**Kick-off: undercounter laboratory refrigerator**

Our laboratory dealers need a refrigerator for reagents and samples in closed vessels, placed under the bench where people work. We plan 12,000 a year.

**Place**
- The bench bay is 610 mm wide, 840 mm high and 600 mm deep, closed at both sides. With the door shut, door and handle may stand up to 120 mm in front of it.
- Floors are uneven. Two people carry the unit in, so 45 kg at most, empty.
- Supply is 230 V, 50 Hz, at most 120 W.

**Storage**
- At least 100 L gross.
- Any set point from +4 to +15 °C in a room of up to 30 °C. A control fault must not freeze the samples.
- Three shelves, 40 kg on each, moved without tools in steps of 40 mm or less. A shelf drawn forward must not fall out.
- A logger's lead with a 10 mm plug must pass into the chamber.

**Door**
- Opened 50 times a day for ten years, with at most 60 N at the handle.
- Opens to at least 100°, and shuts itself when let go at 80° or less.
- Takes a 50 N push at the handle against its end of travel.
- Has a key lock.

**Running**
- The temperature is readable with the door shut, and a volt-free contact reports faults to the building.
- Nobody empties meltwater.
- Surfaces are wiped with water, detergent or 70% ethanol.
- The refrigerant's warming potential is below 150.

**Means.** We are an appliance factory with presses, roll forming, plastics forming and moulding, foaming, welding and coating. Regular suppliers cover castings, forgings, turned and milled parts, extrusions, rubber, glass, springs, wire goods, motors and electronics.

## Design

## What the bay and the day's use demand

- **Heat.** About 1.7 m² of wall with 50 mm of foam, between 30 °C and +4 °C, leaks 1.7 × 0.023 / 0.05 × 26 ≈ 20 W. Door openings add to that.
- **Shelves.** 40 kg is 392 N on each.
- **Door.** 50 openings a day for ten years is 182,500. The handle sits 528 mm from the hinge pin, so a 50 N push on the open door is 26.4 N·m at the stop.
- **Air.** A body 597 mm wide leaves 6.5 mm at each side of the bay. Heat has to leave at the rear, with fresh air drawn from under the front.

## Where the machinery goes, and what else was weighed

| Question | Chosen | Alternative | Why it loses |
|---|---|---|---|
| Compressor space | Recess at the lower rear, 225 mm high; the chamber steps over it | Full-depth machine base | The chamber loses the 24 L in front of the step and keeps 96 L: under target |
| Condenser | Wire-on-tube, behind the back | Tubes behind the side skins | 6.5 mm of still air at each side |
| Cold surface | Tube on plate behind the liner, with a fan | Finned coil in the chamber | Takes about 10 L if 50 mm deep, and frost can clog its fins |
| Self-closing | Spring and cams | Rising hinge | A door under 10 kg gives less than half the spring's force, and drags its seal as it drops |
| Handle | Lever that pushes off the cabinet | Fixed grip | 300 Pa of suction alone needs 60 N |

Air enters under the plinth, through an opening 408 mm wide that reaches 26 mm above the floor, runs under the raised floor to the compressor and rises past the condenser.

## Cold without a heater

The chamber holds 96 L above the step and 24 L in front of it, less about 2 L of ribs. Behind the flared mouth, the foam beside it is 56 to 63 mm thick.

The evaporator is 8 mm copper tube on a 368 × 332 mm aluminium plate. A 12 V radial fan draws air in under the ceiling and drives it down behind a cover, over the cold wall. Frost melts in the pauses. A gutter leads the water through a drain to a tray on the compressor, whose heat evaporates it.

Isobutane suits the refrigerant limit. The capillary is soldered along the return pipe and warms its gas. A separate safety sensor is wired to the power board. There it has to open a second relay below +2 °C, independent of the controller; that circuit is still to be designed.

## A door that opens easily and shuts itself

Suction acts on 0.55 × 0.67 = 0.37 m² inside the seal. At 300 Pa that is 111 N at the door's middle, or 60 N at the handle. The lever has its bar 39 mm from the pivot and its heel 19 mm from it, so the pushers press on the cabinet with twice the hand's force. Hand and pushers together cut the pull to about a third, plus the return springs.

The closer's cams drop 12 mm over 120°, or 5.7 mm per radian. The spring gives 196 N with the door shut: 196 × 5.7 = 1.1 N·m before friction. At a friction of 0.1 I estimate 0.6 N·m left at shut and 0.2 N·m at 90°. The ramps run on past shut, so the seal stays loaded. An acetal cam in the door turns against a greased zinc cam that slides on the fixed pin's flats.

The stop acts 16.2 mm from the pin's axis: 26.4 N·m / 16.2 mm = 1.6 kN. That calls for a hardened plate, screwed to a steel flat in the foam that spreads the moment along the door.

## Shelves for 40 kg

Each shelf is a 6 mm rod frame with 39 wires and three cross bars, resting on ribs formed in the liner at 32 mm pitch. The middle bar carries 135/419 of the load, 126 N, over 450 mm. A 6 mm square bar sees 126 × 450 / 8 / 36 = 197 MPa, against a yield of 355. A 6 mm round rod would see 334 MPa.

The liner comes off a one-piece tool, which cannot leave pegs that stand across its pull. Moulded combs behind the side walls put pegs of about 5.3 mm through the ribs. A keel on each shelf's rear bar meets these after 130 mm.

## What each family asks of its process

| Pieces | Material | Process and demands |
|---|---|---|
| Sides, top, plinth, door skin | Galvanised steel 0.6 mm, powder coated | Stamp and fold; steel also holds the magnetic seal |
| Floor, back, compressor rail | Galvanised steel | Stamp and fold; fill hole, vents and earth tabs in the back |
| Liner, door panel | HIPS | Vacuum-form; draft and round corners |
| Insulation, door core | Rigid polyurethane | Foam in a jig; seams taped |
| Hinges | S355, 4 mm | Stamp; inner bend radius of one thickness |
| Stop plate, lock tongue | C45, 45 HRC | Stamp, then harden |
| Hinge pins | 23MnB4 | Cold-head, roll threads |
| Shelves | S355 | Bend, cut, resistance-weld, coat |
| Levers, bases, pushers, glides | PA6-GF30 | Mould; even walls |
| Fascia, door caps | ABS | Mould; draft, cored bosses |
| Door cam; sliding cam | Acetal; zinc | Mould; die-cast |
| Seal; edge strip; handle bar; keeper | TPE; PVC; 6063; 6061 | Extrude one section, saw |
| Evaporator tube, capillary, suction line | Copper | Bend, braze |
| Condenser | DC01 | Bend, weld, paint |

At 12,000 a year, press and mould tools are justified for the sheet and plastic pieces.

Bought: compressor, drier, fan, sensors, reed switch, cam lock, screen, rubber mounts, magnet strips and fasteners.

## Building it round the foam

1. Braze the capillary to the evaporator, then fix both and the stop combs to the liner. Close the shell round it with backings, edge strip and sleeves, and foam.
2. Fit the feet. Slide in the compressor on its rail, screw sides and back to the rail, then fit glides, drier and condenser. Braze, evacuate, charge and leak-test.
3. Fit tray, electrical box, gutter, sensors, cover, fan and shelves, then upper hinge, keeper and fascia.
4. Foam the door; add seal, lock, handle, stop, and the closer with its hinge.
5. Hang the door on two lower hinge screws and the upper pin. Fit the display. Open the door to drive the third screw, which the stop covers when shut, and close the box. Test the back's earth.

## Every target, and where the design is weak

- **Bay:** met. The body is 597 × 819 × 544 mm in a bay of 610 × 840 × 600 mm; the handle stands 106 mm in front, of 120 mm allowed, and, ahead of the bay, 4.5 mm past the left side.
- **Uneven floor:** met against rocking. Two M8 front feet lift their corners by up to 12 mm, to 831 mm. The rear glides are fixed, so a sideways slope there stays.
- **45 kg:** to be tested. The specified mass is 37 kg.
- **230 V, 120 W:** to be tested. The rating is 100 W, of which the compressor takes 80 W.
- **100 L:** met, about 118 L, or 125 L with the space up to the door.
- **+4 to +15 °C:** to be tested. The specified range is +3 to +16 °C. In the bay, the condenser's warm air has to leave mainly over the top, through a gap of 9 to 21 mm.
- **No freezing after a control fault:** missed. The second relay's circuit has to be worked out: a supply and a comparator of its own, a contact in series with the compressor, and what it does when the sensor breaks. The model has the safety sensor and its lead, but not this circuit.
- **Three shelves, 40 mm steps:** met, at 32 mm and by hand.
- **40 kg a shelf:** to be tested. With the shelf in, the rear guard's welds are the worst place, at an estimated 300 MPa under 45 kg. Drawn out, 189/419 of 392 N hangs ahead of the ribs: 177 × 94.5 / 2 / 21.2 = 394 MPa in each side rod, over the yield of 355, if the wires carry nothing. Their share has to be worked out, or the rods thickened.
- **Shelf retention:** to be tested. The pegs end the draw at 130 mm. An evenly loaded shelf's centre then lies 219 − 130 = 89 mm behind the cabinet's front, about 20 mm behind the start of the ribs' level tops. After 185 mm it would lie about 20 mm ahead of the ribs, and the shelf would tip. A front-heavy load can still tip it until the rib above holds it and the rear bar's ears meet the pegs above; that remains to be tested. Above the tenth rib there is neither, so a shelf there can tip out: it needs a rib and pegs above it, or a block that keeps shelves off that rib. The short draw makes the shelf's rear harder to reach.
- **Logger lead:** met, 12 mm bore, for plugs up to 45 mm long; the condenser stands behind the port. The port's stopper has no hole for the lead, so the gap round the lead has to be sealed by the user.
- **60 N opening and ten years' use:** to be tested.
- **100° opening:** met, 110°, if the bay's sides end at the cabinet's face: the door's corner swings about 9 mm past the cabinet's side.
- **Closing from 80°:** to be tested; it depends on cam friction and the floor's sideways slope. At 1% toward the hinge, a 10 kg door pulls open with 98 × 0.283 × 0.01 = 0.28 N·m, more than is left at 90°. The slope it bears at 80° has to be worked out; steeper floors need adjustable rear feet.
- **50 N on the open door:** to be tested.
- **Key lock:** met, by a bought cam lock. It is weak against force: the pushers brace on the cabinet, so a 60 N pull on the locked handle puts about 200 N on the keeper. A 200 N tug puts about 680 N on it and could bend it, so its 2.5 mm web and lip have to be made thicker.
- **Readable temperature, alarm contact:** met, by a door display and a volt-free lead.
- **Meltwater, wiping:** to be tested.
- **Refrigerant:** met, isobutane's warming potential is about 3, far below 150.

I accept these trade-offs:
- The door hangs only on the right.
- Fan and door leads have no plug pairs, so their connectors are pinned after threading.

Still open: the seal's groove has no neck, so only the barbed foot's grip holds it. That grip must be measured against the magnets' pull; if it is weaker, the groove needs a neck.

## Unearthed panels and square edges

- The back lies beside the compressor's mains lead, and glue and foam alone would leave it unearthed. Two tabs at the foot of its recess wall are therefore screwed to the earthed compressor rail, under toothed washers. On every unit, a test at 10 A from the plug's earth pin to the back must find 0.2 Ω at most.
- Top, floor, plinth and door skin have no earth straps of their own; mains wiring outside the box is sheathed. They are clear of mains wiring and need none if the power board insulates its low-voltage leads safely from the mains, which must still be checked.
- Hands that lift the front hook into the air opening, where the plinth's bare edge would be 0.6 mm thick. A PVC edge strip covers it.
- Safe edges elsewhere near the floor are missed. The opening's ends, the plinth's lower edge beside them and the sides' bottom flanges stay square. Carrying and wiping a first unit has to show which of them hands reach; those need a hem or a strip, which the model doesn't have.

These square edges, the keeper, the drawn shelf's rods, the topmost rib, the second relay's circuit and the check of the power board's insulation hold up the release.

design.py (build123d, millimetres) builds the pieces and their assembly, and ends with product, the parts list, where each made piece names the folder of its shop programs. Its other words: bodies: what moves as one, the first standing still; joins: how the copies of a body hold; joints: a tree, each at 0 in the pose drawn; after: joints that move first; holds_by: the pair that keeps a setting, or hand, or load; lifts_off: kept on by its weight, or free to be pulled out; stops: copies that meet at the end of a range; followers: pushed along until they touch; springs: their two ends; order: each copy with the way it comes from, and how far; show: about six seconds of the product at work; comes_out: pulls right out; in_place: wound, tied or threaded where it sits; carries: the load of its use; yearly: how many are made in a year; spec: the ratings, loads, sizes and flows of such a product; harnesses: wires and cables with their ends, holds and runs, cut to length. Part 1 of 3:

FILE: design.py
"""The cabinet's front is y = 0, its middle x = 0."""
import math
from functools import cache

from build123d import *


# Cabinet
HALF, DEPTH, BOTTOM, TOP = 298.5, 490, 12, 819
SHEET, WALL, DRAFT = 0.6, 2, 0.5
INNER_R, OUTER_R, SHUT_OFF = 0.5 * WALL, 1.5 * WALL, 3  # corners of mouldings, and the lean of edges where steel shuts on steel
SEAM_X, REAR_SEAM_X, SEAM_GAP, RELIEF = 270, HALF - 15, 0.4, 1.8
PLINTH_TOP, HEADER_Z, VENT_X, TUNNEL_X, TUNNEL_Z = 69, 738, 204, 228, 26
STRIP_HALF, STRIP_T, STRIP_H = VENT_X - 1.2, 1, 5  # edge strip over the air opening
FLOOR_Z, BACK_Y = BOTTOM + SHEET, DEPTH - SHEET
RECESS_Y, RECESS_Z = 325, 225  # compressor recess
FOOT_X, FOOT_Y, FOOT_D, FOOT_H, FOOT_HEX, FOOT_NECK, FOOT_M, FOOT_LENGTH = 249, 14, 21, 5, 10, 9, 8, 34
M8_PITCH = 1.25
ANGLE, ANGLE_T, ANGLE_L, BACKING_T = (80, 40), 8, 62, 5  # backings of hinges and feet
GLIDE_X, GLIDE_YS = 276, (120, 420)
RAIL_SCREW_X, RAIL_SCREW_YS = 280, (365, 465)
BOND = (268, RAIL_SCREW_YS[0])  # the back's earth tabs are screwed to the rail here, on either side
FILL_D, FILL_Z, FOAM_VENTS = 24, 100, [(-240, 795), (0, 795), (240, 795)]  # for the foam

# Liner
LINER_T, LINER_FLOOR, LINER_CEILING, LINER_REAR, LINER_HALF = 1.6, 82, 724, 448, 241
MOUTH_HALF, MOUTH_DEPTH, LINER_LAP, STEP_Y, STEP_Z = 255, 38, 8, 280, 262
SIDE_DRAFT, PULL_TILT = 1.05, 1.05  # the tool leaves at a slant, so that floor and rib tops stay level
THICK, THIN = 1.11, 1.06  # of the formed sheet, on the side walls and the ribs
RIB_Z, RIB_PITCH, RIBS, RIB_DEPTH, RIB_FRONT, RIB_TAPER, RIB_R = 299, 32, 10, 17, 47, 1.83, 5
PEG_D, PEG_HOLE, PEG_PROUD, PEG_Y, PEG_DROP, COMB_T = 5.5, 6.2, 7, 280, 6, 3  # the pegs end the draw while the load's centre is over the ribs
PEGS = [(PEG_Y, RIB_Z + k * RIB_PITCH - PEG_DROP) for k in range(RIBS)]
FLUTE_PITCH, FLUTES, FLUTE_ZS, FLUTE_R, FLUTE_H = 15.5, 13, (96, 251), 14, 0.7
SLEEVE_D, PORT_D, DRAIN_D, SLEEVE_WALL = 8, 14, 10, 1
PORT, FAN_SLEEVE, SENSOR_SLEEVE, DRAIN_Y, DRAIN_Z = (-185, 676), (60, 682), (-106, 178), 426, 216
STEP_SCREW = (0, 197)

# Chamber fittings
COVER_HALF, COVER_ZS, COVER_Y, COVER_T = 210, (298, 697), 432, 1
COVER_SCREW_X, COVER_SCREW_ZS = 199, (322, 572)
COVER_SCREWS = [(s * COVER_SCREW_X, z) for z in COVER_SCREW_ZS for s in (-1, 1)]
SPACER_D, SPACER_BORE, SPACER_L = 7.1, 4.1, LINER_REAR - COVER_Y
FAN_Y, FAN_R, FAN_TAIL, FAN_DEPTH = 260, 110, 170, 25
FAN_SCREWS, BLOWER_Y, BLOWER_EARS, BLOWER_BOSS = [(0, -80), (-80, 110), (80, 110)], 70, [(-30, 30), (30, -30)], 9
SENSOR_BOX, SENSOR_BOX_SIZE = (-80, 220), (80, 122, 14)
FLAP_HALF, FLAP_ZS, FLAP_SLOT, FLAP_SNAP = 15, (-38, 26), 7, (0, -17)
SNAP_D, SNAP_BEAD, SNAP_PLAY, SNAP_RETURN, SNAP_H, SNAP_WINDOW, SNAP_SLIT = 16, 0.4, 0.2, 0.3, 4, 9, 1.5
GUTTER_HALF, GUTTER_Z, GUTTER_DEPTH, SPOUT_L = 203.5, COVER_ZS[0] - 0.1, 13, 17
NICHE_HALF, NICHE_DEPTH, NICHE_ZS = GUTTER_HALF + 2.5, 8, (GUTTER_Z - GUTTER_DEPTH - 3.5, GUTTER_Z + 9)
AIR_SENSOR, SAFETY_SENSOR, FROST_SENSOR = (-110, STEP_Y - 9, 225), (-102, STEP_Y - 9, 225), (60, LINER_REAR - 3, 645)

# Shelves
SHELF_RIBS, SHELF_FRONT, ROD_D, WIRE_D, EDGE_D, GUARD_D = (0, 4, 8), 10, 6, 2.5, 6.5, 4
SHELF_REAR, SHELF_INSET, SHELF_WIRES, WIRE_PITCH, SHELF_R = COVER_Y - ROD_D / 2, 4.5, 39, 11, 10
CROSS_BAR_YS, EDGE_LENGTH, GUARD_HALF, GUARD_H = (145, 280, 415), 454, 192.5, 33
KEEL_T, KEEL_DROP, KEEL_HALF, EAR_X, EAR_H = 4, 6, 215, 210.5, 18
WIRE_L, SHELF_COAT, SHELF_TRAVEL = SHELF_REAR - SHELF_FRONT + 5, 0.1, int(CROSS_BAR_YS[2] - PEG_Y - (KEEL_T + PEG_D) / 2)

# Fascia
FASCIA_Z, FASCIA_Y, FASCIA_END_Y, TRIM_HALF, TRIM_T = 770, -13.5, -8, 165, 1.5
TRIM = (2 * TRIM_HALF - 0.6, TOP - FASCIA_Z, 0.5)
FASCIA_SCREWS, MAGNET = [(-155, 795), (155, 795)], (-90, 785)
KEEPER_XS, KEEPER_ZS, HOOD_XS, HOOD_ZS, HOOD_Y = (-218, -189), (772.5, 814), (224, 273), (776, 805), -32

# Door
DOOR_HALF, DOOR_FRONT, DOOR_REAR, DOOR_BOTTOM, DOOR_TOP, DOOR_R = 296, -60, -17, 52, 811, 10
CAP_T, CAP_Z, NOTCH_X, NOTCH_Z = 2.5, 748, 219, 773
CAP_FIT, CAP_GATE_X = SHEET + 0.05, 70
CABLE_GUARD = (NOTCH_X + 4, DOOR_HALF - 13, NOTCH_Z - 1, DOOR_TOP - 1)  # keeps the cable off the skin
PANEL_T, GROOVE_W, GROOVE_DEPTH = 1.5, 7, 6.5
PANEL_Y = DOOR_REAR + PANEL_T
GASKET_X, GASKET_ZS, GASKET_W, SQUEEZE = 277, (69, 739), 22, 0.5
GASKET_LENGTHS = (2 * GASKET_X, GASKET_ZS[1] - GASKET_ZS[0])
MAGNET_LENGTHS = (GASKET_LENGTHS[0] + 19, GASKET_LENGTHS[1] + 1)
DISH_HALF, DISH_ZS, DISH_DEPTH, WAVE_Z, WAVE_PITCH, WAVES = 235, (141, 662), 6, 200, 67, 6
DISPLAY_Z, DISPLAY, DISPLAY_T, SCREEN, DISPLAY_WINDOW, DISPLAY_BOARD, PCB = 747, 100, 1.5, 30, 90, 80, 1.6
FACE, FACE_WINDOW = (DISPLAY, DISPLAY, 1), (SCREEN + 0.8, SCREEN + 0.8, 0.5)
DISPLAY_DEPTH, KEY_PITCH, FILM_T = 13, 28, 0.25
LOCK_X, LOCK_Z, LOCK_D, LOCK_FLATS, BEZEL_D = 209, 783, 16, 14, 20
TONGUE_Y, TONGUE_T, TONGUE_REACH, LOCK_SQUARE = -7.5, 2, 17, 6
KEEPER_BASE, KEEPER_T, KEEPER_H, KEEPER_WEB, KEEPER_Y = 5, 2.5, 20, -228.5, FASCIA_Y + WALL + 0.3

# Hinges and closer
PIN_X, PIN_Y, SWING = 283, -36, 110
PLATE, PLATE_R, LOWER_ARM_Z, UPPER_ARM_Z = 4, 4, 43, 799
LOWER_X, LOWER_Z, LOWER_PITCH = 262, 30, 21
LOWER_XS = [LOWER_X + k * LOWER_PITCH for k in (-1, 0, 1)]
UPPER_XS, UPPER_Z, CONDUIT_X = (236, 248, 283), 783, 262
STOP_T, STOP_R, STOP_ROOT, STOP_TAB, STOP_SCREWS = 3, 5.7, 26, (10, -20), (-80, -25)  # from the pin
STOP_BAR, STOP_BAR_X, DOOR_FILL = (200, 20, 5), PIN_X - 15, (-110, -38)
CAM_D, CAM_HEX, CAM_RISE, CAM_RAMP, CAM_LAND, CLOSES_FROM = 18, 19, 12, 120, 30, 90
CAM_CREST, CAM_BLEND = 85, 36  # the door's angle at which the crests pass, and the angle that each is rounded over
SPIGOT_D, COLLAR_D, COLLAR_H, JOURNAL_D, JOURNAL_H, STEM_D = 8.5, 20, 3, 10, 19, 6
GUIDE_D, GUIDE_FLATS, GUIDE_PLAY = 9.8, 6, 0.2
SPIGOT_L, TAIL_M, TAIL_L = 2.5, 8, 8
CAM_BASE, SLIDER_H, SPRING_D, SPRING_WIRE, SPRING_L, SPRING_FREE = 9, 13.5, 16, 2.5, 57, 74
CAM_Z = LOWER_ARM_Z + COLLAR_H
SLIDER_Z = CAM_Z + CAM_BASE + CAM_RISE * (2 - CAM_CREST / CAM_RAMP)
SPRING_Z = SLIDER_Z + SLIDER_H
CLOSER_WASHER = (17, 3, 6.4)
CLIP_Z, CLIP_GROOVE = SPRING_Z + SPRING_L + CLOSER_WASHER[1], (5, 0.75)  # for a DIN 6799 clip
LOWER_PIN_H, GUIDE_TOP = CLIP_Z + 4 - LOWER_ARM_Z, CLIP_Z - 4 - LOWER_ARM_Z
UPPER_PIN_D, UPPER_PIN_L, UPPER_M, UPPER_THREAD, UPPER_HEAD, BUSH_D = 6.5, 47, 8, 12, (11.5, 5), 12
UPPER_KEY, UPPER_SOCKET = 5, 3.5

# Handle; sizes in plan are from the lever's pivot
PIVOT, PIVOT_D, ARM_ZS, ARM_H, PULL = (-284, -95), 4, (501, 744), 34, 24
ARM_SIDE, ARM_SEAM, ARM_FRONT, ARM_WALL = -19, 6.7, -10, 2.5
BAR_X, BAR_Y, BAR_W, BAR_T, BAR_R, BAR_L, BAR_SCREW_Z = 39, -5, 29, 12, 3, 335, 8
BAR_PILOT, BAR_HOLES = 2.8, [(0, z - sum(ARM_ZS) / 2 + s * BAR_SCREW_Z) for z in ARM_ZS for s in (-1, 1)]
BASE_XS, BASE_HALF, BASE_SCREW = (-7, 12), 14, (5, 6)
NUT_PLATE, NUT_PLATE_T = (12, 60, 2), 4
BASE_Y = DOOR_FRONT - PIVOT[1]
PUSH, PUSHER_END, PUSHER_TOE = 7.3, 83, 93.5
RETURN_X, RETURN_D, RETURN_WIRE, RETURN_L, RETURN_FREE = -10.6, 5.6, 0.7, 23, 28

# Cooling circuit
RAIL_T, RAIL_HALF, RAIL_LIP_HALF, RAIL_YS = 2, HALF - 1, 258, (345, 486)
RAIL_Z, GLIDE_H = BOTTOM, BOTTOM - RAIL_T
COMPRESSOR, COMPRESSOR_H, MOUNT_H = (-10, 415, RAIL_Z + 10), 148, 18
MOUNTS = [(x, y) for x in (-85, 85) for y in (-35, 35)]  # the 170 x 70 foot pattern of small hermetic compressors
MOUNT_SLEEVE = (8.5, MOUNT_H + 1, 6.5)
DISCHARGE, SUCTION, SOCKET = (-110, 15, 90), (-115, -40, 106), 10  # stub mouths, from the compressor
TERMINALS, TRAY_SIZE = (92, -20, 48), (170, 120, 30)
TRAY_Z, TRAY_BRACKET, HOOK_X, HOOK_W, HOOK_T, HOOK_BARB = COMPRESSOR_H + 2, 8, 72, 16, 1.5, 0.6
EVAPORATOR_D, EVAPORATOR_WALL, EVAPORATOR_PITCH, EVAPORATOR_HALF, EVAPORATOR_TOP = 8, 0.75, 60, 170, 650
COLD_PLATE_T, COLD_PLATE_HALF, COLD_PLATE_ZS = 1, 184, (330, 662)
EVAPORATOR_Y = LINER_REAR + LINER_T + COLD_PLATE_T + EVAPORATOR_D / 2
INLET_X, TAIL_Z, EXCHANGER_X, EXCHANGER_Y, EXCHANGER_ZS = -150, 150, 220, 470, (270, 750)
CONDENSER_D, CONDENSER_WALL, CONDENSER_PITCH, CONDENSER_HALF, CONDENSER_TOP, CONDENSER_Y = 4.76, 0.7, 40, 200, 750, 540
FIN_D, FIN_L, FIN_PITCH, FINS, FIN_Z = 1.5, 420, 13, 25, 550
STAYS, STAY_T, STAY_DROP = [(x, z) for x in (-172, 172) for z in (390, 710)], 1.5, 20
SUCTION_D, SUCTION_WALL, LINE_R, LOOP_ZS = 6.35, 0.7, 20, (50, 200)
CAPILLARY_D, CAPILLARY_WALL, CAPILLARY_R = 2, 0.7, 10
CAPILLARY_Y = EXCHANGER_Y - (EVAPORATOR_D + CAPILLARY_D) / 2
DRIER, DRIER_L = (-CONDENSER_HALF, CAPILLARY_Y, 170), 80
REDUCER_L, REDUCER_BORE = 13, CAPILLARY_D + 0.15

# Electrics
BOX, BOX_SIZE, BOX_SCREWS, LID_SCREWS = (182, 416, RAIL_Z), (150, 128, 50), [(-66, -48), (62, 40)], [(-68.2, -8), (68.2, -8)]
BOARD_SIZE, BOARD_Y, BOARD_Z = (116, 72), -23, 11
BOARD_HOLES = [(x, y) for x in (-53, 53) for y in (-31, 31)] + [(0, 31)]
EARTH, GLAND_XS, GLAND_Z, GLAND_HOLE = (8, 40), (-34, -59, 59), 32, 12.2  # M12 cable glands for mains, compressor and alarm
REED = (MAGNET[0] - 9, DOOR_REAR - CAP_FIT - WALL, MAGNET[1])  # one end of it faces the magnet's pole
CABLE_CLIP, BACK_CLIP = (110, REED[1] - 4, UPPER_Z), (CONDUIT_X, BACK_Y + 4, UPPER_Z - 30)


def tan(degrees):
    return math.tan(math.radians(degrees))


def turned(point, degrees):
    return Vector(*point).rotate(Axis.Z, degrees)


def both(half):
    """A symmetric outline from its right half."""
    return half + [(-p[0], *p[1:]) for p in reversed(half)]


def poly(points, r=0, grow=0):
    """A sketch from its corners; a third number is that corner's radius."""
    if sum(a[0] * b[1] - a[1] * b[0] for a, b in zip(points, points[1:] + points[:1])) < 0:
        points = points[::-1]
    with BuildSketch() as sketch:
        Polygon(*[p[:2] for p in points], align=None)
        for u, v, *own in points:
            if radius := own[0] if own else r:
                fillet(sketch.vertices().sort_by_distance((u, v, 0))[0], radius)
        if grow:
            offset(amount=grow, kind=Kind.INTERSECTION)
    return sketch.face()


def rect(u0, u1, v0, v1, r=0, grow=0):
    return poly([(u0 - grow, v0 - grow), (u1 + grow, v0 - grow), (u1 + grow, v1 + grow), (u0 - grow, v1 + grow)], r and r + grow)


def oblong(w, h, r=0, grow=0):
    return rect(-w / 2, w / 2, -h / 2, h / 2, r, grow)


def discs(d, places=((0, 0),)):
    return [Pos(u, v) * Face(Wire.make_circle(d / 2)) for u, v in places]


def hexagon(flats):
    return poly([tuple(turned((flats / math.sqrt(3), 0), 60 * k))[:2] for k in range(6)])


def double_d(d, flats):
    with BuildSketch() as sketch:
        Circle(d / 2)
        Rectangle(flats, d, mode=Mode.INTERSECT)
    return sketch.face()


def strip(points, t=SHEET, r=SHEET, centred=False):
    """Section of a folded sheet that lies left of a path; a third number is that bend's inner radius."""
    path = [Vector(*p[:2]) for p in points]
    lefts = [Vector(0, 0, 1).cross(b - a).normalized() for a, b in zip(path, path[1:])]
    near, far = [], []
    for given, p, a, b in zip(points, path, lefts[:1] + lefts, lefts + lefts[-1:]):
        across, turn, inner = (a + b) * t / (1 + a.dot(b)), round(a.cross(b).Z, 6), (*given, r)[2]
        p -= across * centred / 2
        near.append((p.X, p.Y, turn and inner + t * (turn > 0)))
        far.append((p.X + across.X, p.Y + across.Y, turn and inner + t * (turn < 0)))
    return poly(near + far[::-1])


def hem(t=SHEET):
    """Section of an open hem that runs on from a sheet's edge at the origin, and folds back to its left."""
    with BuildSketch() as sketch:
        with Locations((t, 2 * t)):
            Circle(2 * t)
            Circle(t, mode=Mode.SUBTRACT)
        split(bisect_by=Plane.YZ.offset(t))
        add([rect(0, t, 0, t), rect(-6 * t, t, 3 * t, 4 * t)])
    return sketch.face()


def prisms(axis, start, end, sketches, draft=0, r=0):
    """Sketches in the other two axes, extruded from start to end and narrowing by the draft; r rounds the end."""
    plane = {"x": Plane.YZ.offset(start), "y": Plane.XZ.offset(-start), "z": Plane.XY.offset(start)}[axis]
    run = (0, 0, abs(end - start))
    faces = sketches if isinstance(sketches, list) else [sketches]
    solids = [Solid.extrude_taper(f, run, draft) if draft else Solid.extrude(f, run) for f in faces]
    if r:
        solids = [s.fillet(r, s.faces().sort_by(Axis.Z)[-1].edges()) for s in solids]
    return [plane.location * (s if (end > start) != (axis == "y") else s.mirror(Plane.XY)) for s in solids]


def pad(*extrusion):
    add(prisms(*extrusion))


def cut(*extrusion):
    add(prisms(*extrusion), mode=Mode.SUBTRACT)


def trim(*extrusion):
    add(prisms(*extrusion), mode=Mode.INTERSECT)


def spun(profile):
    """Revolves a profile of (r, z) about z."""
    revolve(Plane.XZ * poly(profile), Axis.Z)


def rod(d, length, bore=0):
    with BuildPart() as part:
        pad("z", 0, length, discs(d))
        if bore:
            cut("z", 0, length, discs(bore))
    return part.part


def bent_path(points, r):
    """Lines and arcs through corner points; a fourth number is that bend's radius."""
    corners = [Vector(*p[:3]) for p in points]
    at, edges = corners[0], []
    for given, before, corner, after in zip(points[1:], corners, corners[1:], corners[2:]):
        a, b = (corner - before).normalized(), (after - corner).normalized()
        lead = (*given[3:], r)[0] * tan(a.get_angle(b) / 2)
        if (corner - a * lead - at).length > 1e-6:
            edges.append(Edge.make_line(at, corner - a * lead))
        at = corner + b * lead
        edges.append(Edge.make_tangent_arc(corner - a * lead, a, at))
    return Wire(edges + [Edge.make_line(at, corners[-1])])


def bent(points, r, d, wall=0):
    """Rod or tube through corner points, bent at radius r."""
    path = bent_path(points, r)
    with BuildPart() as part:
        with BuildSketch(Plane(path @ 0, z_dir=path % 0)):
            Circle(d / 2)
            if wall:
                Circle(d / 2 - wall, mode=Mode.SUBTRACT)
        sweep(path=path)
    return part.part


def serpentine(start_x, half, y, top, pitch, runs):
    """Corners of level runs from the top down; the first comes in from start_x."""
    first = -math.copysign(half, start_x)
    turns = [(first * (-1) ** k, y, top - pitch * (k + down)) for k in range(runs) for down in (0, 1)]
    return [(start_x, y, top)] + turns[:-1]


def wall_x(y):
    return LINER_HALF - y * tan(SIDE_DRAFT)


def ceiling_z(y):
    return LINER_CEILING - y * tan(2 * PULL_TILT)


# A piece's z is turned to point this way
FORWARD, REARWARD, DOWN, RIGHT = Rot(90, 0, 0), Rot(-90, 0, 0), Rot(180, 0, 0), Rot(0, 90, 0)
CEILING = Pos(0, FAN_Y, ceiling_z(FAN_Y)) * Rot(-2 * PULL_TILT, 0, 0)
RIB_TIP, COMB_X, COMB_Z = wall_x(PEG_Y) - RIB_DEPTH, wall_x(PEG_Y) + LINER_T + 0.8, (PEGS[0][1] + PEGS[-1][1]) / 2
COMBS = [Pos(0, PEG_Y, COMB_Z) * Rot(0, 0, a) for a in (0, 180)]
STAY_SCREWS = [(x, z - STAY_DROP) for x, z in STAYS]
ANCHORS = ([Pos(x, LINER_REAR + LINER_T, z) * REARWARD for x, z in COVER_SCREWS]
           + [Pos(x, STEP_Y + LINER_T, z) * REARWARD for x, z in (SENSOR_BOX, STEP_SCREW)]
           + [CEILING * Pos(x, y, LINER_T) for x, y in FAN_SCREWS]
           + [Pos(x, BACK_Y - SHEET, z) * FORWARD for x, z in STAY_SCREWS]
           + [Pos(x, SHEET, z) * REARWARD for x, z in FASCIA_SCREWS])
SLEEVES = {"Conduit": (Pos(CONDUIT_X, -PLATE - 2, UPPER_Z) * REARWARD, SLEEVE_D, 498),  # place, diameter, length
           "Fan sleeve": (Pos(FAN_SLEEVE[0], LINER_REAR, FAN_SLEEVE[1]) * REARWARD, SLEEVE_D, 43),
           "Sensor sleeve": (Pos(SENSOR_SLEEVE[0], STEP_Y, SENSOR_SLEEVE[1]) * REARWARD, SLEEVE_D, 47),
           "Port sleeve": (Pos(PORT[0], COVER_Y, PORT[1]) * REARWARD, PORT_D, 59),
           "Drain tube": (Pos(0, DRAIN_Y, DRAIN_Z), DRAIN_D, GUTTER_Z - GUTTER_DEPTH - DRAIN_Z)}

COLD_RUNS = serpentine(INLET_X, EVAPORATOR_HALF, EVAPORATOR_Y, EVAPORATOR_TOP, EVAPORATOR_PITCH, 6)[:-1]
OUTLET_Z = COLD_RUNS[-1][2]
EXCHANGER = [(s * EXCHANGER_X, EXCHANGER_ZS[k]) for s, k in ((-1, 1), (1, 1), (1, 0), (-1, 0))]
EVAPORATOR_PATH = [*COLD_RUNS, (INLET_X, EVAPORATOR_Y, OUTLET_Z), (-EXCHANGER_X, EXCHANGER_Y, OUTLET_Z),
                   *[(x, EXCHANGER_Y, z) for x, z in EXCHANGER], (-EXCHANGER_X, EXCHANGER_Y, TAIL_Z)]
HOT, COLD = Vector(COMPRESSOR) + DISCHARGE, Vector(COMPRESSOR) + SUCTION
RISER_X, RISER_Z = CONDENSER_HALF + 30, 290
CONDENSER_PATH = [(HOT.X, HOT.Y, HOT.Z - SOCKET), (HOT.X, HOT.Y, HOT.Z + 45), (HOT.X, CONDENSER_Y, HOT.Z + 45), (HOT.X, CONDENSER_Y, RISER_Z),
                  (RISER_X, CONDENSER_Y, RISER_Z), *serpentine(RISER_X, CONDENSER_HALF, CONDENSER_Y, CONDENSER_TOP, CONDENSER_PITCH, 11),
                  (DRIER[0], CONDENSER_Y, 205), (*DRIER[:2], 205), (*DRIER[:2], DRIER[2] - SOCKET)]
LOOP_Y, SAG_Z = COLD.Y - 35, DRIER[2] - DRIER_L - 20
SUCTION_PATH = [(-EXCHANGER_X, EXCHANGER_Y, TAIL_Z + SOCKET), (-EXCHANGER_X, EXCHANGER_Y, LOOP_ZS[0]), *[(-EXCHANGER_X, LOOP_Y, z) for z in LOOP_ZS],
                (COLD.X, LOOP_Y, LOOP_ZS[1]), (COLD.X, LOOP_Y, COLD.Z), (COLD.X, COLD.Y + SOCKET, COLD.Z)]
CAPILLARY_PATH = [(*DRIER[:2], DRIER[2] - DRIER_L + SOCKET), (*DRIER[:2], SAG_Z), (-EXCHANGER_X, CAPILLARY_Y, SAG_Z),
                  *[(x, CAPILLARY_Y, z, EVAPORATOR_PITCH / 2) for x, z in reversed(EXCHANGER)],
                  (-EXCHANGER_X, CAPILLARY_Y, EVAPORATOR_TOP), (INLET_X - 20, EVAPORATOR_Y, EVAPORATOR_TOP), (INLET_X + 12, EVAPORATOR_Y, EVAPORATOR_TOP)]
SHELF_SIDE = [(wall_x(y) - SHELF_INSET, y, ROD_D / 2) for y in (184.99, SHELF_FRONT, SHELF_REAR, 185.01)]
SHELF_PATH = [SHELF_SIDE[0], *both([SHELF_SIDE[1]]), *both([SHELF_SIDE[2]])[::-1], SHELF_SIDE[3]]
GUARD_PATH = [(x, 0, z) for x, z in both([(GUARD_HALF, ROD_D), (GUARD_HALF, GUARD_H)])]


# ---- Cabinet

@cache
def make_right_side():
    with BuildPart() as part:
        pad("z", BOTTOM + RELIEF, TOP - RELIEF, strip([(SEAM_X, 0), (HALF, 0), (HALF, DEPTH), (REAR_SEAM_X, DEPTH)]))
        pad("z", BOTTOM + RELIEF, RECESS_Z - 1, Pos(REAR_SEAM_X, DEPTH) * Rot(0, 0, 180) * hem())  # where hands grip beside the compressor
        pad("y", RELIEF, DEPTH - RELIEF, strip([(HALF - 38, BOTTOM), (HALF, BOTTOM), (HALF, TOP), (HALF - 12, TOP)]))
        pad("y", 0, SHEET, rect(HALF - 17, HALF - 2.5, BOTTOM - 1.5, BOTTOM + 5, 1.5))  # corner tab
        cut("y", 0, SHEET, discs(5.5, [(LOWER_XS[2], LOWER_Z), (UPPER_XS[2], UPPER_Z)]))
        cut("z", BOTTOM, FLOOR_Z, discs(4.5, [(RAIL_SCREW_X, y) for y in RAIL_SCREW_YS] + [BOND]) + discs(3.2, [(GLIDE_X, y) for y in GLIDE_YS]))
    return part.part


def make_left_side():
    return make_right_side().mirror(Plane.YZ)


def make_top():
    z = TOP - SHEET
    with BuildPart() as part:
        pad("x", SEAM_GAP - SEAM_X, SEAM_X - SEAM_GAP, strip([(DEPTH, z - 15), (DEPTH, z), (0, z), (0, HEADER_Z)]))
        pad("z", z - SHEET, z, rect(-HALF, HALF, 0, DEPTH, grow=-2.5))
        cut("y", 0, SHEET, discs(5.5, both([(x, UPPER_Z) for x in UPPER_XS[:2]])) + discs(SLEEVE_D + 0.2, [(CONDUIT_X, UPPER_Z)]) + discs(4, FASCIA_SCREWS))
    return part.part


def make_plinth():
    x, z = SEAM_X - SEAM_GAP, FLOOR_Z + 0.4
    with BuildPart() as part:
        pad("y", 0, SHEET, poly(both([(VENT_X, TUNNEL_Z + STRIP_T), (VENT_X, z), (x, z), (x, PLINTH_TOP)]), 1))
        cut("y", 0, SHEET, discs(5.5, both([(x, LOWER_Z) for x in LOWER_XS[:2]])))
    return part.part


def make_edge_strip():
    """Covers the plinth's edge over the air opening, where hands lift the front"""
    low, top = TUNNEL_Z + STRIP_T, TUNNEL_Z + STRIP_H
    with BuildPart() as part:
        pad("x", -STRIP_HALF, STRIP_HALF, poly([(-STRIP_T, TUNNEL_Z, 0.8), (SHEET + STRIP_T, TUNNEL_Z), (SHEET + STRIP_T, top), (SHEET, top),
                                                (SHEET, low), (0, low), (0, top), (-STRIP_T, top)]))
    return part.part


def make_floor():
    """Raised in the middle as an air tunnel to the compressor."""
    with BuildPart() as part:
        pad("y", SHEET, RECESS_Y - SHEET, strip(both([(RELIEF - HALF, FLOOR_Z), (-TUNNEL_X, FLOOR_Z), (-TUNNEL_X, TUNNEL_Z)])))
        cut("z", FLOOR_Z, FLOOR_Z + SHEET, discs(9, both([(FOOT_X, FOOT_Y)])) + discs(3.2, both([(GLIDE_X, GLIDE_YS[0])])))
        cut("z", TUNNEL_Z, TUNNEL_Z + SHEET, rect(-STRIP_HALF, STRIP_HALF, 0, SHEET + STRIP_T, grow=0.2))  # room for the edge strip
    return part.part


def make_back():
    """The foam is shot in through the recess wall, and drives the air out at the top"""
    pipe_slot = rect(-EXCHANGER_X - 5, DRIER[0] + 3, CAPILLARY_Y - 3, EXCHANGER_Y + 5, 3)
    with BuildPart() as part:
        pad("x", 1.5 - HALF, HALF - 1.5, strip([(RECESS_Y, FLOOR_Z), (RECESS_Y, RECESS_Z), (BACK_Y, RECESS_Z), (BACK_Y, TOP - 2)]))
        cut("y", RECESS_Y - SHEET, RECESS_Y, [rect(-TUNNEL_X, TUNNEL_X, 0, TUNNEL_Z)] + discs(SLEEVE_D + 0.2, [SENSOR_SLEEVE]) + discs(FILL_D, [(0, FILL_Z)]))
        cut("y", RECESS_Y - SHEET, RECESS_Y, [rect(x - 7, x + 7, 0, FLOOR_Z + RELIEF) for x, _ in both([BOND])])
        for x, y in both([BOND]):  # earth tabs
            pad("x", x - 6, x + 6, strip([(y + 6, FLOOR_Z + SHEET), (RECESS_Y, FLOOR_Z + SHEET), (RECESS_Y, FLOOR_Z + 8)]))
        cut("z", FLOOR_Z, FLOOR_Z + SHEET, discs(4.5, both([BOND])))
        cut("z", RECESS_Z, RECESS_Z + SHEET, discs(DRAIN_D + 0.2, [(0, DRAIN_Y)]) + [pipe_slot])
        cut("y", BACK_Y - SHEET, BACK_Y, discs(SLEEVE_D + 0.2, [FAN_SLEEVE, (CONDUIT_X, UPPER_Z)]) + discs(PORT_D + 0.2, [PORT]) + discs(4, STAY_SCREWS) + discs(2, FOAM_VENTS))
    return part.part


def shelf_rib(g):
    """A rib of the right wall. It is deep enough for a shelf that is drawn out along the draft, runs on to the rear wall and thickens toward it"""
    with BuildPart() as part:
        with Locations(Rot(-RIB_TAPER, 0, 0)):
            pad("y", 20, DEPTH, poly([(9, 20), (-20, 20), (-20, -5.6), (9, -5.6 - 29 * tan(14))], grow=-THIN * g))
        trim("z", -THIN * g, -40, poly([(8, RIB_FRONT - 13), (8, 470), (-RIB_DEPTH, 470), (-RIB_DEPTH, RIB_FRONT + 1.6 * RIB_DEPTH, 50)], grow=-THIN * g))
        fillet([e for e in part.edges() if e.center().X < 0 and e.length > 300], RIB_R - g)
    return part.part


def gutter_niche(g):
    """The gutter reaches in under the cold wall"""
    with BuildPart() as part:
        pad("y", LINER_REAR - 1, LINER_REAR + NICHE_DEPTH + g, rect(-NICHE_HALF, NICHE_HALF, *NICHE_ZS, 6, g), 15)
        fillet(part.edges().group_by(Axis.Y)[-1], 3 + g)
        split(bisect_by=Plane.YZ)
    return part.part


@cache
def chamber(g):
    """The right half of the chamber and the land round its mouth, grown by g."""
    lead, rear = -9, LINER_REAR + 12
    flare = MOUTH_HALF - lead * (MOUTH_HALF - wall_x(MOUTH_DEPTH)) / MOUTH_DEPTH
    with BuildPart() as part:
        pad("x", 0, HALF, poly([(lead, LINER_FLOOR, 0), (STEP_Y, LINER_FLOOR), (STEP_Y, STEP_Z), (LINER_REAR, STEP_Z, 12),
                                (LINER_REAR, ceiling_z(LINER_REAR)), (lead, ceiling_z(lead), 0)], 15, g))
        trim("z", 0, TOP, poly(both([(flare, lead), (wall_x(MOUTH_DEPTH), MOUTH_DEPTH, 20), (wall_x(rear), rear)]), grow=THICK * g))
        fillet([e for e in part.edges() if e.center().X > 200 and e.center().Y > 0 and e.length < 600], 10 + g)  # round corners
        pad("y", -20, SHEET + g, rect(0, 340, 0, 810))
        land = part.faces().filter_by(Plane.XZ).filter_by_position(Axis.Y, 0, 5)[0]
        fillet([e for e in land.edges() if 1 < e.center().X < HALF and PLINTH_TOP < e.center().Z < HEADER_Z], 7 - g)
        with Locations([Pos(LINER_HALF, 0, RIB_Z + k * RIB_PITCH) * Rot(0, 0, SIDE_DRAFT) for k in range(RIBS)]):
            add(shelf_rib(g), mode=Mode.SUBTRACT)
        fillet(part.edges(Select.NEW), 3.9 + 1.17 * g)
        add(gutter_niche(g))
        fillet([e for e in part.edges(Select.NEW) if e.center().X > 1], 7 - 0.8 * g)
    return part.part


def flutes(g):
    """Beads on the step and the floor; they stop short under the sensor housing and the screw beside it."""
    r, sunk = FLUTE_R - g, FLUTE_R - FLUTE_H

    def bead(start, end):
        with BuildPart() as part:
            spun([(0, start + g), (r, start + g, r - 1), (r, end - g, r - 1), (0, end - g)])
        return part.part

    full, short, level = bead(*FLUTE_ZS), bead(FLUTE_ZS[0], 163), Rot(0, 90, 0) * REARWARD * bead(MOUTH_DEPTH, STEP_Y + 5)
    xs = [s * (k + 0.5) * FLUTE_PITCH for k in range(FLUTES) for s in (-1, 1)]
    return [Pos(x, STEP_Y + sunk) * (short if -130 < x < 15 else full) for x in xs] + [Pos(x, 0, LINER_FLOOR - sunk) * level for x in xs]


def lamp_blank():
    """On the right wall; shallow"""
    return prisms("z", 627, 685, poly([(wall_x(197) + 0.1, 197), (wall_x(199) - 0.15, 199), (wall_x(320) + 0.1, 320)]))


def make_liner():
    with BuildPart() as skin:
        add(chamber(LINER_T))
        trim("y", SHEET, DEPTH, rect(-SEAM_X, SEAM_X, PLINTH_TOP, HEADER_Z, grow=LINER_LAP))
        add(chamber(0), mode=Mode.SUBTRACT)
    with BuildPart() as beads:
        add(flutes(0))
        trim("x", -HALF, HALF, rect(0, STEP_Y, LINER_FLOOR, TOP, 15, 0.3))
    with BuildPart() as part:
        add([skin.part, skin.part.mirror(Plane.YZ), beads.part, *lamp_blank()])
        holes = prisms("y", LINER_REAR - 1, LINER_REAR + 3, discs(4, COVER_SCREWS) + discs(SLEEVE_D + 0.2, [FAN_SLEEVE]) + discs(PORT_D + 0.2, [PORT]))
        holes += prisms("y", STEP_Y - 1, STEP_Y + 3, discs(4, [SENSOR_BOX, STEP_SCREW]) + discs(SLEEVE_D + 0.2, [SENSOR_SLEEVE]))
        holes += prisms("z", STEP_Z - 3, STEP_Z + 1, discs(DRAIN_D + 0.2, [(0, DRAIN_Y)])) + prisms("x", -RIB_TIP - 5, RIB_TIP + 5, discs(PEG_HOLE, PEGS))
        add(flutes(LINER_T) + holes + [CEILING * hole for hole in prisms("z", -1, 3, discs(4, FAN_SCREWS))], mode=Mode.SUBTRACT)
    return part.part


def make_stop_comb():
    """Foamed in behind a side wall, once hot-melt has sealed the play in its holes. Its pegs stand out of the ribs as the shelves' pull-out stops, which the liner's tool could not leave"""
    with BuildPart() as part:
        pad("x", COMB_X, COMB_X + COMB_T, oblong(16, RIBS * RIB_PITCH - 16, 4))
        pad("x", COMB_X, RIB_TIP - PEG_PROUD, discs(PEG_D + 0.2, [(0, z - COMB_Z) for _, z in PEGS]), DRAFT)
        fillet(part.edges().group_by(Axis.X)[0], 0.5)
    return part.part


def buried_tubes():
    """Evaporator and capillary in their tape."""
    return [bent([(INLET_X - 4, EVAPORATOR_Y, EVAPORATOR_TOP), *EVAPORATOR_PATH[1:]], EVAPORATOR_PITCH / 2, EVAPORATOR_D + 1), bent(CAPILLARY_PATH, CAPILLARY_R, CAPILLARY_D + 1)]


def make_insulation():
    x, low, high = HALF - SHEET, FLOOR_Z + SHEET, TOP - 2 * SHEET
    tunnel = [(TUNNEL_X + SHEET, TUNNEL_Z + SHEET), (TUNNEL_X + SHEET, low, 1)]
    with BuildPart() as half:
        pad("y", SHEET, BACK_Y - SHEET, poly([(0, TUNNEL_Z + SHEET), *tunnel, (x, low), (x, high), (0, high)]))
        rooms = prisms("x", 0, HALF, rect(RECESS_Y - SHEET, DEPTH, 0, RECESS_Z + SHEET))
        rooms += prisms("z", 0, TOP, poly([(x - 1.5, 0), (HALF, 0), (HALF, 2.1)]))
        rooms += prisms("y", SHEET, SHEET + STRIP_T, rect(-1, STRIP_HALF, TUNNEL_Z, TUNNEL_Z + STRIP_H))
        rooms += prisms("y", SHEET, 12, discs(6, [(u, LOWER_Z) for u in LOWER_XS] + [(u, UPPER_Z) for u in UPPER_XS]))
        rooms += prisms("z", low, FOOT_LENGTH + 4, discs(9, [(FOOT_X, FOOT_Y)]) + discs(5, [(GLIDE_X, GLIDE_YS[0])]))
        rooms += [Pos(LOWER_X, SHEET, low) * make_lower_backing(False), Pos(0, SHEET, UPPER_Z) * make_upper_backing(False)]
        add(rooms, mode=Mode.SUBTRACT)
        add(chamber(LINER_T) & prisms("y", 0, DEPTH, rect(-SEAM_X, SEAM_X, PLINTH_TOP, HEADER_Z, grow=LINER_LAP))[0], mode=Mode.SUBTRACT)
    with BuildPart() as part:
        add([half.part, half.part.mirror(Plane.YZ), *flutes(LINER_T)])
        anchor, comb = make_anchor(False), make_stop_comb()
        rooms = [place * anchor for place in ANCHORS] + [place * comb for place in COMBS] + [place * rod(d, length) for place, d, length in SLEEVES.values()]
        rooms += prisms("y", LINER_REAR, LINER_REAR + LINER_T + COLD_PLATE_T, rect(-COLD_PLATE_HALF, COLD_PLATE_HALF, *COLD_PLATE_ZS))
        add(rooms + buried_tubes(), mode=Mode.SUBTRACT)
    return part.part


def make_lower_backing(tapped=True):
    """Angle steel that takes the hinge screws and the foot, on either side"""
    with BuildPart() as part:
        pad("x", -ANGLE_L / 2, ANGLE_L / 2, [rect(0, ANGLE[0], 0, ANGLE_T), rect(0, ANGLE_T, 0, ANGLE[1])])
        if tapped:
            cut("y", 0, ANGLE_T, discs(5, [(x - LOWER_X, LOWER_Z - FLOOR_Z - SHEET) for x in LOWER_XS]))
            cut("z", 0, ANGLE_T, discs(FOOT_M, both([(LOWER_X - FOOT_X, FOOT_Y - SHEET)])))
    return part.part


def make_upper_backing(tapped=True):
    with BuildPart() as part:
        pad("y", 0, BACKING_T, rect(UPPER_XS[0] - 12, UPPER_XS[2] + 11, -25, 25, 3))
        if tapped:
            cut("y", 0, BACKING_T, discs(5, [(x, 0) for x in UPPER_XS]) + discs(SLEEVE_D + 0.5, [(CONDUIT_X, 0)]))
    return part.part


def make_anchor(cored=True):
    """A foamed-in boss for a 3.5 tapping screw"""
    with BuildPart() as part:
        pad("z", 0, 1.5, discs(18))
        pad("z", 1.5, 14.5, discs(7.5), 1)
        if cored:
            cut("z", 0, 13, discs(2.8), DRAFT)
    return part.part


FOOT_PROFILE = [(0, 0), (FOOT_D / 2, 0, 2), (FOOT_D / 2, FOOT_H, 2), (FOOT_M / 2, FOOT_H), (FOOT_M / 2, FOOT_LENGTH), (0, FOOT_LENGTH)]


def make_foot():
    with BuildPart() as part:
        spun(FOOT_PROFILE)
        pad("z", FOOT_H, FOOT_NECK, hexagon(FOOT_HEX))
    return part.part


def make_glide():
    with BuildPart() as part:
        pad("z", GLIDE_H, 0, discs(19), 3)
        cut("z", 0, GLIDE_H - 3, discs(12), 2)
        cut("z", 0, GLIDE_H, discs(4.5))
    return part.part


def make_hole_cover():
    """Plugs the hinge holes of the unused side; the M5 threads bite into the ribs of its pegs."""
    peg = discs(3.6) + [Rot(0, 0, 60 * k) * oblong(5.1, 0.7) for k in range(3)]
    with BuildPart() as part:
        pad("z", 0, WALL, rect(-27, 27, -4, 10, 3), 2)
        fillet(part.edges().group_by(Axis.Z)[-1], 1)
        pad("z", 0, -3, [Pos(s * LOWER_PITCH, 0) * face for s in (-1, 1) for face in peg])
    return part.part


def make_sleeve(name):
    _, d, length = SLEEVES[name]
    return rod(d, length, d - 2 * SLEEVE_WALL)


def make_port_plug():
    with BuildPart() as part:
        pad("z", 0, WALL, discs(20), 1)
        pad("z", 0, -10, discs(PORT_D - 2 * SLEEVE_WALL + 0.6), 2)
        cut("z", -10, 0, discs(8), 1)
    return part.part


def fascia_body(inset):
    z0, z1 = FASCIA_Z + inset, TOP - inset
    plan = both([(HALF - 0.4, 5), (HALF - 0.6, FASCIA_END_Y), (278, FASCIA_END_Y), (261, FASCIA_Y), (TRIM_HALF + 0.4 + 2 * inset, FASCIA_Y), (TRIM_HALF + 0.2, FASCIA_Y + TRIM_T)])
    with BuildPart() as hood:
        pad("y", 0, HOOD_Y, rect(0, HALF, *HOOD_ZS, grow=-inset), 1)
        trim("z", z0, z1, poly([(HOOD_XS[0] - 1, 5), (HOOD_XS[0], HOOD_Y, 14), (HOOD_XS[1], HOOD_Y), (HOOD_XS[1] + 1, 5)], grow=-inset))
    with BuildPart() as part:
        pad("y", 0, FASCIA_Y, rect(-HALF - 1, HALF + 1, z0, z1), 1)
        trim("z", z0, z1, poly(plan, grow=-inset))
        add(hood.part)
        if not inset:
            fillet(part.edges(Select.NEW), INNER_R)
    return part.part


def keeper_pocket():
    """Open on the left, toward the keeper."""
    with BuildPart() as part:
        pad("y", FASCIA_Y, -1.5, rect(*KEEPER_XS, *KEEPER_ZS), SHUT_OFF)
        fillet([e for e in part.edges() if e.center().X > KEEPER_XS[0] + 1 and e.center().Y > FASCIA_Y + 1], INNER_R)
    return [part.part]


def hinge_window():
    return prisms("y", HOOD_Y, FASCIA_END_Y + WALL, rect(HOOD_XS[1] - 3, HALF - 3, NOTCH_Z, HOOD_ZS[1] + 1, grow=0.8), SHUT_OFF)


def make_fascia():
    """Covers the lock's keeper, and carries the black trim and the hood over hinge and cable."""
    x0, x1 = KEEPER_XS
    with BuildPart() as part:
        add(fascia_body(0))
        add(fascia_body(WALL), mode=Mode.SUBTRACT)
        fillet([e for e in part.edges(Select.LAST) if e.center().Y < -1], INNER_R)
        pad("z", KEEPER_ZS[0] + 1, KEEPER_ZS[1] - 1, poly([(x0 - 16, FASCIA_Y), (x0, FASCIA_Y - 1), (x0, FASCIA_Y)]))
        pad("y", FASCIA_Y, 0, rect(x0, x1 + WALL, FASCIA_Z + 1, TOP - 1), SHUT_OFF)
        fillet(part.edges(Select.NEW).filter_by_position(Axis.X, x1, 0), INNER_R / 2)
        add(keeper_pocket() + hinge_window(), mode=Mode.SUBTRACT)
        pad("y", FASCIA_Y + TRIM_T + 1, 0, discs(12, FASCIA_SCREWS), 1)
        fillet(part.edges(Select.LAST).group_by(Axis.Y)[0], INNER_R)
        cut("y", FASCIA_Y + TRIM_T, -WALL, discs(8.5, FASCIA_SCREWS), 1)
        cut("y", -WALL, 0, discs(4, FASCIA_SCREWS))
        cut("y", HOOD_Y, HOOD_Y + WALL, rect(CONDUIT_X - 8, HOOD_XS[1], UPPER_Z - 4, UPPER_Z + 6, 2))
    return part.part


KEEPER_OUTLINE = [(-UPPER_XS[1] - 7, 0), (-UPPER_XS[1] - 7, -KEEPER_BASE), (KEEPER_WEB - KEEPER_T, -KEEPER_BASE), (KEEPER_WEB - KEEPER_T, KEEPER_Y),
                  (KEEPER_XS[0] - 0.5, KEEPER_Y), (KEEPER_XS[0] - 0.5, KEEPER_Y + 1), (KEEPER_XS[0] - 4, KEEPER_Y + KEEPER_T),
                  (KEEPER_WEB, KEEPER_Y + KEEPER_T), (KEEPER_WEB, 0)]


def make_keeper():
    """The lock's tongue turns in behind its bevelled lip. It is screwed to the hinge backing of the unused side"""
    with BuildPart() as part:
        pad("z", 0, KEEPER_H, poly(KEEPER_OUTLINE))
        cut("y", -KEEPER_BASE, 0, discs(5.5, [(-x, KEEPER_H / 2) for x in UPPER_XS[:2]]))
    return part.part


def make_fascia_trim():
    with BuildPart() as part:
        pad("z", 0, TRIM_T, oblong(*TRIM))
    return part.part


# ---- Chamber fittings

def make_evaporator_cover():
    z0, z1 = COVER_ZS
    notch = ceiling_z(COVER_Y) - FAN_DEPTH + WALL
    with BuildPart() as part:
        pad("y", 0, COVER_T, poly(both([(COVER_HALF, z0), (COVER_HALF, z1), (FAN_R, z1, 1), (FAN_R, round(notch), 1)]), 6))
        cut("y", 0, COVER_T, discs(4, COVER_SCREWS[:2]) + discs(SPACER_D, COVER_SCREWS[2:]) + discs(PORT_D + 1, [PORT]))
    return part.part


def make_cover_spacer():
    return rod(SPACER_D, SPACER_L, SPACER_BORE)


def fan_outline(inset):
    return poly(both([(FAN_R, -FAN_R, FAN_R - 5), (FAN_R, FAN_TAIL, 4)]), grow=-inset)


def fan_outlet():
    return prisms("z", 0, WALL + 1 - FAN_DEPTH, rect(-90, 90, FAN_TAIL - 8, FAN_TAIL + 5), 3)


def make_fan_housing():
    """Air comes in through the floor and leaves at the rear, behind the evaporator cover."""
    floor = WALL - FAN_DEPTH
    bosses = [(x, y + BLOWER_Y) for x, y in BLOWER_EARS]
    with BuildPart() as part:
        pad("z", 0, -FAN_DEPTH, fan_outline(0), 2, OUTER_R)
        cut("z", 0, floor, fan_outline(WALL), 2, INNER_R)
        add(fan_outlet(), mode=Mode.SUBTRACT)
        pad("z", floor, 0, discs(13, FAN_SCREWS), 1)
        fillet(part.edges(Select.LAST).group_by(Axis.Z)[0], INNER_R)
        cut("z", -FAN_DEPTH, -WALL, discs(9.5, FAN_SCREWS), 1)
        cut("z", -WALL, 0, discs(4, FAN_SCREWS))
        pad("z", floor, floor + BLOWER_BOSS, discs(6.4, bosses), 1)
        fillet(part.edges(Select.LAST).group_by(Axis.Z)[0], INNER_R / 2)
        cut("z", floor + BLOWER_BOSS, floor, discs(2.3, bosses), DRAFT)
        cut("z", -FAN_DEPTH, floor, [Pos(7 * k, BLOWER_Y) * oblong(4.5, 46 - 3 * k * k, 2) for k in range(-3, 4)])
    return part.part


def make_blower():
    with BuildPart() as part:
        pad("z", 0, 15, discs(76) + [rect(0, 38, 0, 40)])
        cut("z", 1, 14, discs(73) + [rect(1.5, 36, 0, 40)])
        cut("z", 0, 1, discs(48))
        pad("z", BLOWER_BOSS, BLOWER_BOSS + 2, discs(10, BLOWER_EARS))
        cut("z", 0, 15, discs(3.2, BLOWER_EARS))
        pad("z", 4, 14, discs(10))
    return part.part


def make_blower_wheel():
    with BuildPart() as part:
        pad("z", 12, 13.5, discs(60))
        pad("z", 2.5, 12, discs(26) + [Rot(0, 0, 30 * k) * rect(22, 29.5, -0.5, 0.5) for k in range(12)])
        cut("z", 4, 14, discs(10.1))
    return part.part


def make_sensor_housing():
    w, h, depth = SENSOR_BOX_SIZE
    seat = (-FLAP_HALF, FLAP_HALF, FLAP_ZS[0] - FLAP_SLOT, FLAP_ZS[1], 4)
    with BuildPart() as part:
        pad("z", 0, depth, oblong(w, h, 4), 2)
        cut("z", 0, depth - WALL, oblong(w, h, 4, -WALL), 2, INNER_R)
        pad("z", depth - WALL, depth - 2 * WALL, rect(*seat, 2.5), 2)
        fillet(part.edges(Select.LAST).group_by(Axis.Z)[-1], INNER_R)
        cut("z", depth, depth - WALL, rect(*seat, 0.6), 2)
        cut("z", 0, depth, rect(1 - FLAP_HALF, FLAP_HALF - 1, seat[2] + 1, FLAP_ZS[0], 2))
        pad("z", depth - 2 * WALL, 0, discs(12), 1)
        cut("z", depth - WALL, WALL, discs(8.5), 1)
        cut("z", 0, depth, discs(4) + discs(SNAP_D, [FLAP_SNAP]))
    return part.part


def snap_ring(grip, lead_out=0):
    """Below z = 0: it centres in a round hole. Two arms, cut free along its rim, spring their barbs behind a wall as thick as the grip"""
    r, ledge, half = SNAP_D / 2, -grip - SNAP_PLAY, SNAP_WINDOW / 2
    crest, tip = ledge - lead_out, ledge - SNAP_H
    barb = Plane.XZ * poly([(r - 0.5, ledge), (r - 0.1, ledge), (r + SNAP_BEAD, crest), (r + SNAP_BEAD, crest - 0.3), (r - 0.2, tip), (r - 0.5, tip)])
    with BuildPart() as part:
        spun([(r - 1.1, 0), (r - 0.1, 0), (r - 0.1, ledge), (r - 0.2, tip), (r - 1, tip)])
        for side in (Location(), Rot(0, 0, 180)):
            revolve(side * barb, Axis.Z, 30)
            cut("z", 0, ledge, side * rect(0, SNAP_D, -half, half))
            cut("z", 0, tip, side * rect(0, SNAP_D, half - SNAP_SLIT, half))
    return part.part


def make_sensor_cover():
    with BuildPart() as part:
        pad("z", 0, WALL, rect(-FLAP_HALF, FLAP_HALF, *FLAP_ZS, 4), 2)
        add(Pos(FLAP_SNAP) * snap_ring(WALL, SNAP_RETURN))
    return part.part


def make_sensor():
    with BuildPart() as part:
        pad("z", 0, 25, oblong(6, 6, 1))
    return part.part

def make_gutter():
    """Its rear lip lies on the niche's wall and leads the meltwater off it. The evaporator cover's lower screws clamp its two forks"""
    reach, fork_top = LINER_REAR + NICHE_DEPTH - 1 - DRAIN_Y, COVER_SCREW_ZS[0] + 5 - GUTTER_Z
    prongs = [Pos(s * COVER_SCREW_X + x, -DRAIN_Y) * rect(-1.1, 1.1, COVER_Y + COVER_T - 0.1, LINER_REAR + 0.2) for s in (-1, 1) for x in (-3, 3)]
    lip = poly([(reach - 1, 0), (reach + 1, 0), (reach + 1, -WALL), (reach - 1, -2 * WALL)])
    bevel = poly([(reach + 0.5, 0), (reach - 2.5, -WALL), (reach - 2.5, 0)])

    def trough(inset):
        with BuildPart() as body:
            pad("z", 0, -GUTTER_DEPTH - 1, rect(-GUTTER_HALF, GUTTER_HALF, -8, reach, 3.5, -inset), DRAFT)
            trim("y", -10, reach, poly(both([(6, inset - GUTTER_DEPTH), (GUTTER_HALF, inset - 8), (GUTTER_HALF, 0)])))
            if inset:
                fillet([e for wall in body.faces() if abs(wall.normal_at().Z) < 0.5 for e in wall.edges() if e.bounding_box().max.Z < -1], INNER_R)
        return body.part

    with BuildPart() as part:
        add(trough(0))
        add(trough(WALL), mode=Mode.SUBTRACT)
        pad("x", 3.5 - GUTTER_HALF, GUTTER_HALF - 3.5, lip)
        cut("x", 4 - GUTTER_HALF, GUTTER_HALF - 4, bevel)
        pad("z", -7, fork_top, prongs, DRAFT)
        pad("z", -GUTTER_DEPTH, -SPOUT_L, discs(DRAIN_D - 2 * SLEEVE_WALL - 0.25), DRAFT)
        cut("z", WALL + 1 - GUTTER_DEPTH, -SPOUT_L, discs(5.5), DRAFT)
    return part.part


def make_shelf_frame():
    """Its ends are butt-welded over the right rib"""
    return bent(SHELF_PATH, SHELF_R, ROD_D)


def make_shelf_guard():
    return bent(GUARD_PATH, SHELF_R, GUARD_D)


def make_shelf_wire():
    return rod(WIRE_D, WIRE_L)


def make_shelf_edge():
    return rod(EDGE_D, EDGE_LENGTH)


def cross_bar_half(y):
    return round(wall_x(y + ROD_D / 2) - SHELF_INSET - ROD_D / 2, 2)


def make_cross_bar(y):
    """Square, for the rated load and as a flat seat for the wires' welds"""
    with BuildPart() as part:
        pad("z", 0, 2 * cross_bar_half(y), oblong(ROD_D, ROD_D))
    return part.part


def make_rear_cross_bar():
    """A flat on edge, which relieves the rear rod and its guard. Its keel meets the pull-out stops; if the shelf tips, its ears meet those above"""
    half = cross_bar_half(CROSS_BAR_YS[2] + (KEEL_T - ROD_D) / 2)
    with BuildPart() as part:
        pad("y", -KEEL_T / 2, KEEL_T / 2, poly(both([(KEEL_HALF, -KEEL_DROP, 1), (KEEL_HALF, 0.5, 1), (half, 0.5), (half, ROD_D),
                                                     (KEEL_HALF, ROD_D, 1), (KEEL_HALF, EAR_H, 1), (EAR_X, EAR_H, 1), (EAR_X, ROD_D, 1)])))
    return part.part


# ---- Door

def door_plan(inset):
    x = DOOR_HALF - inset
    return poly(both([(x, DOOR_FRONT + inset, DOOR_R + SHEET - inset), (x, DOOR_REAR - inset, 1)]))
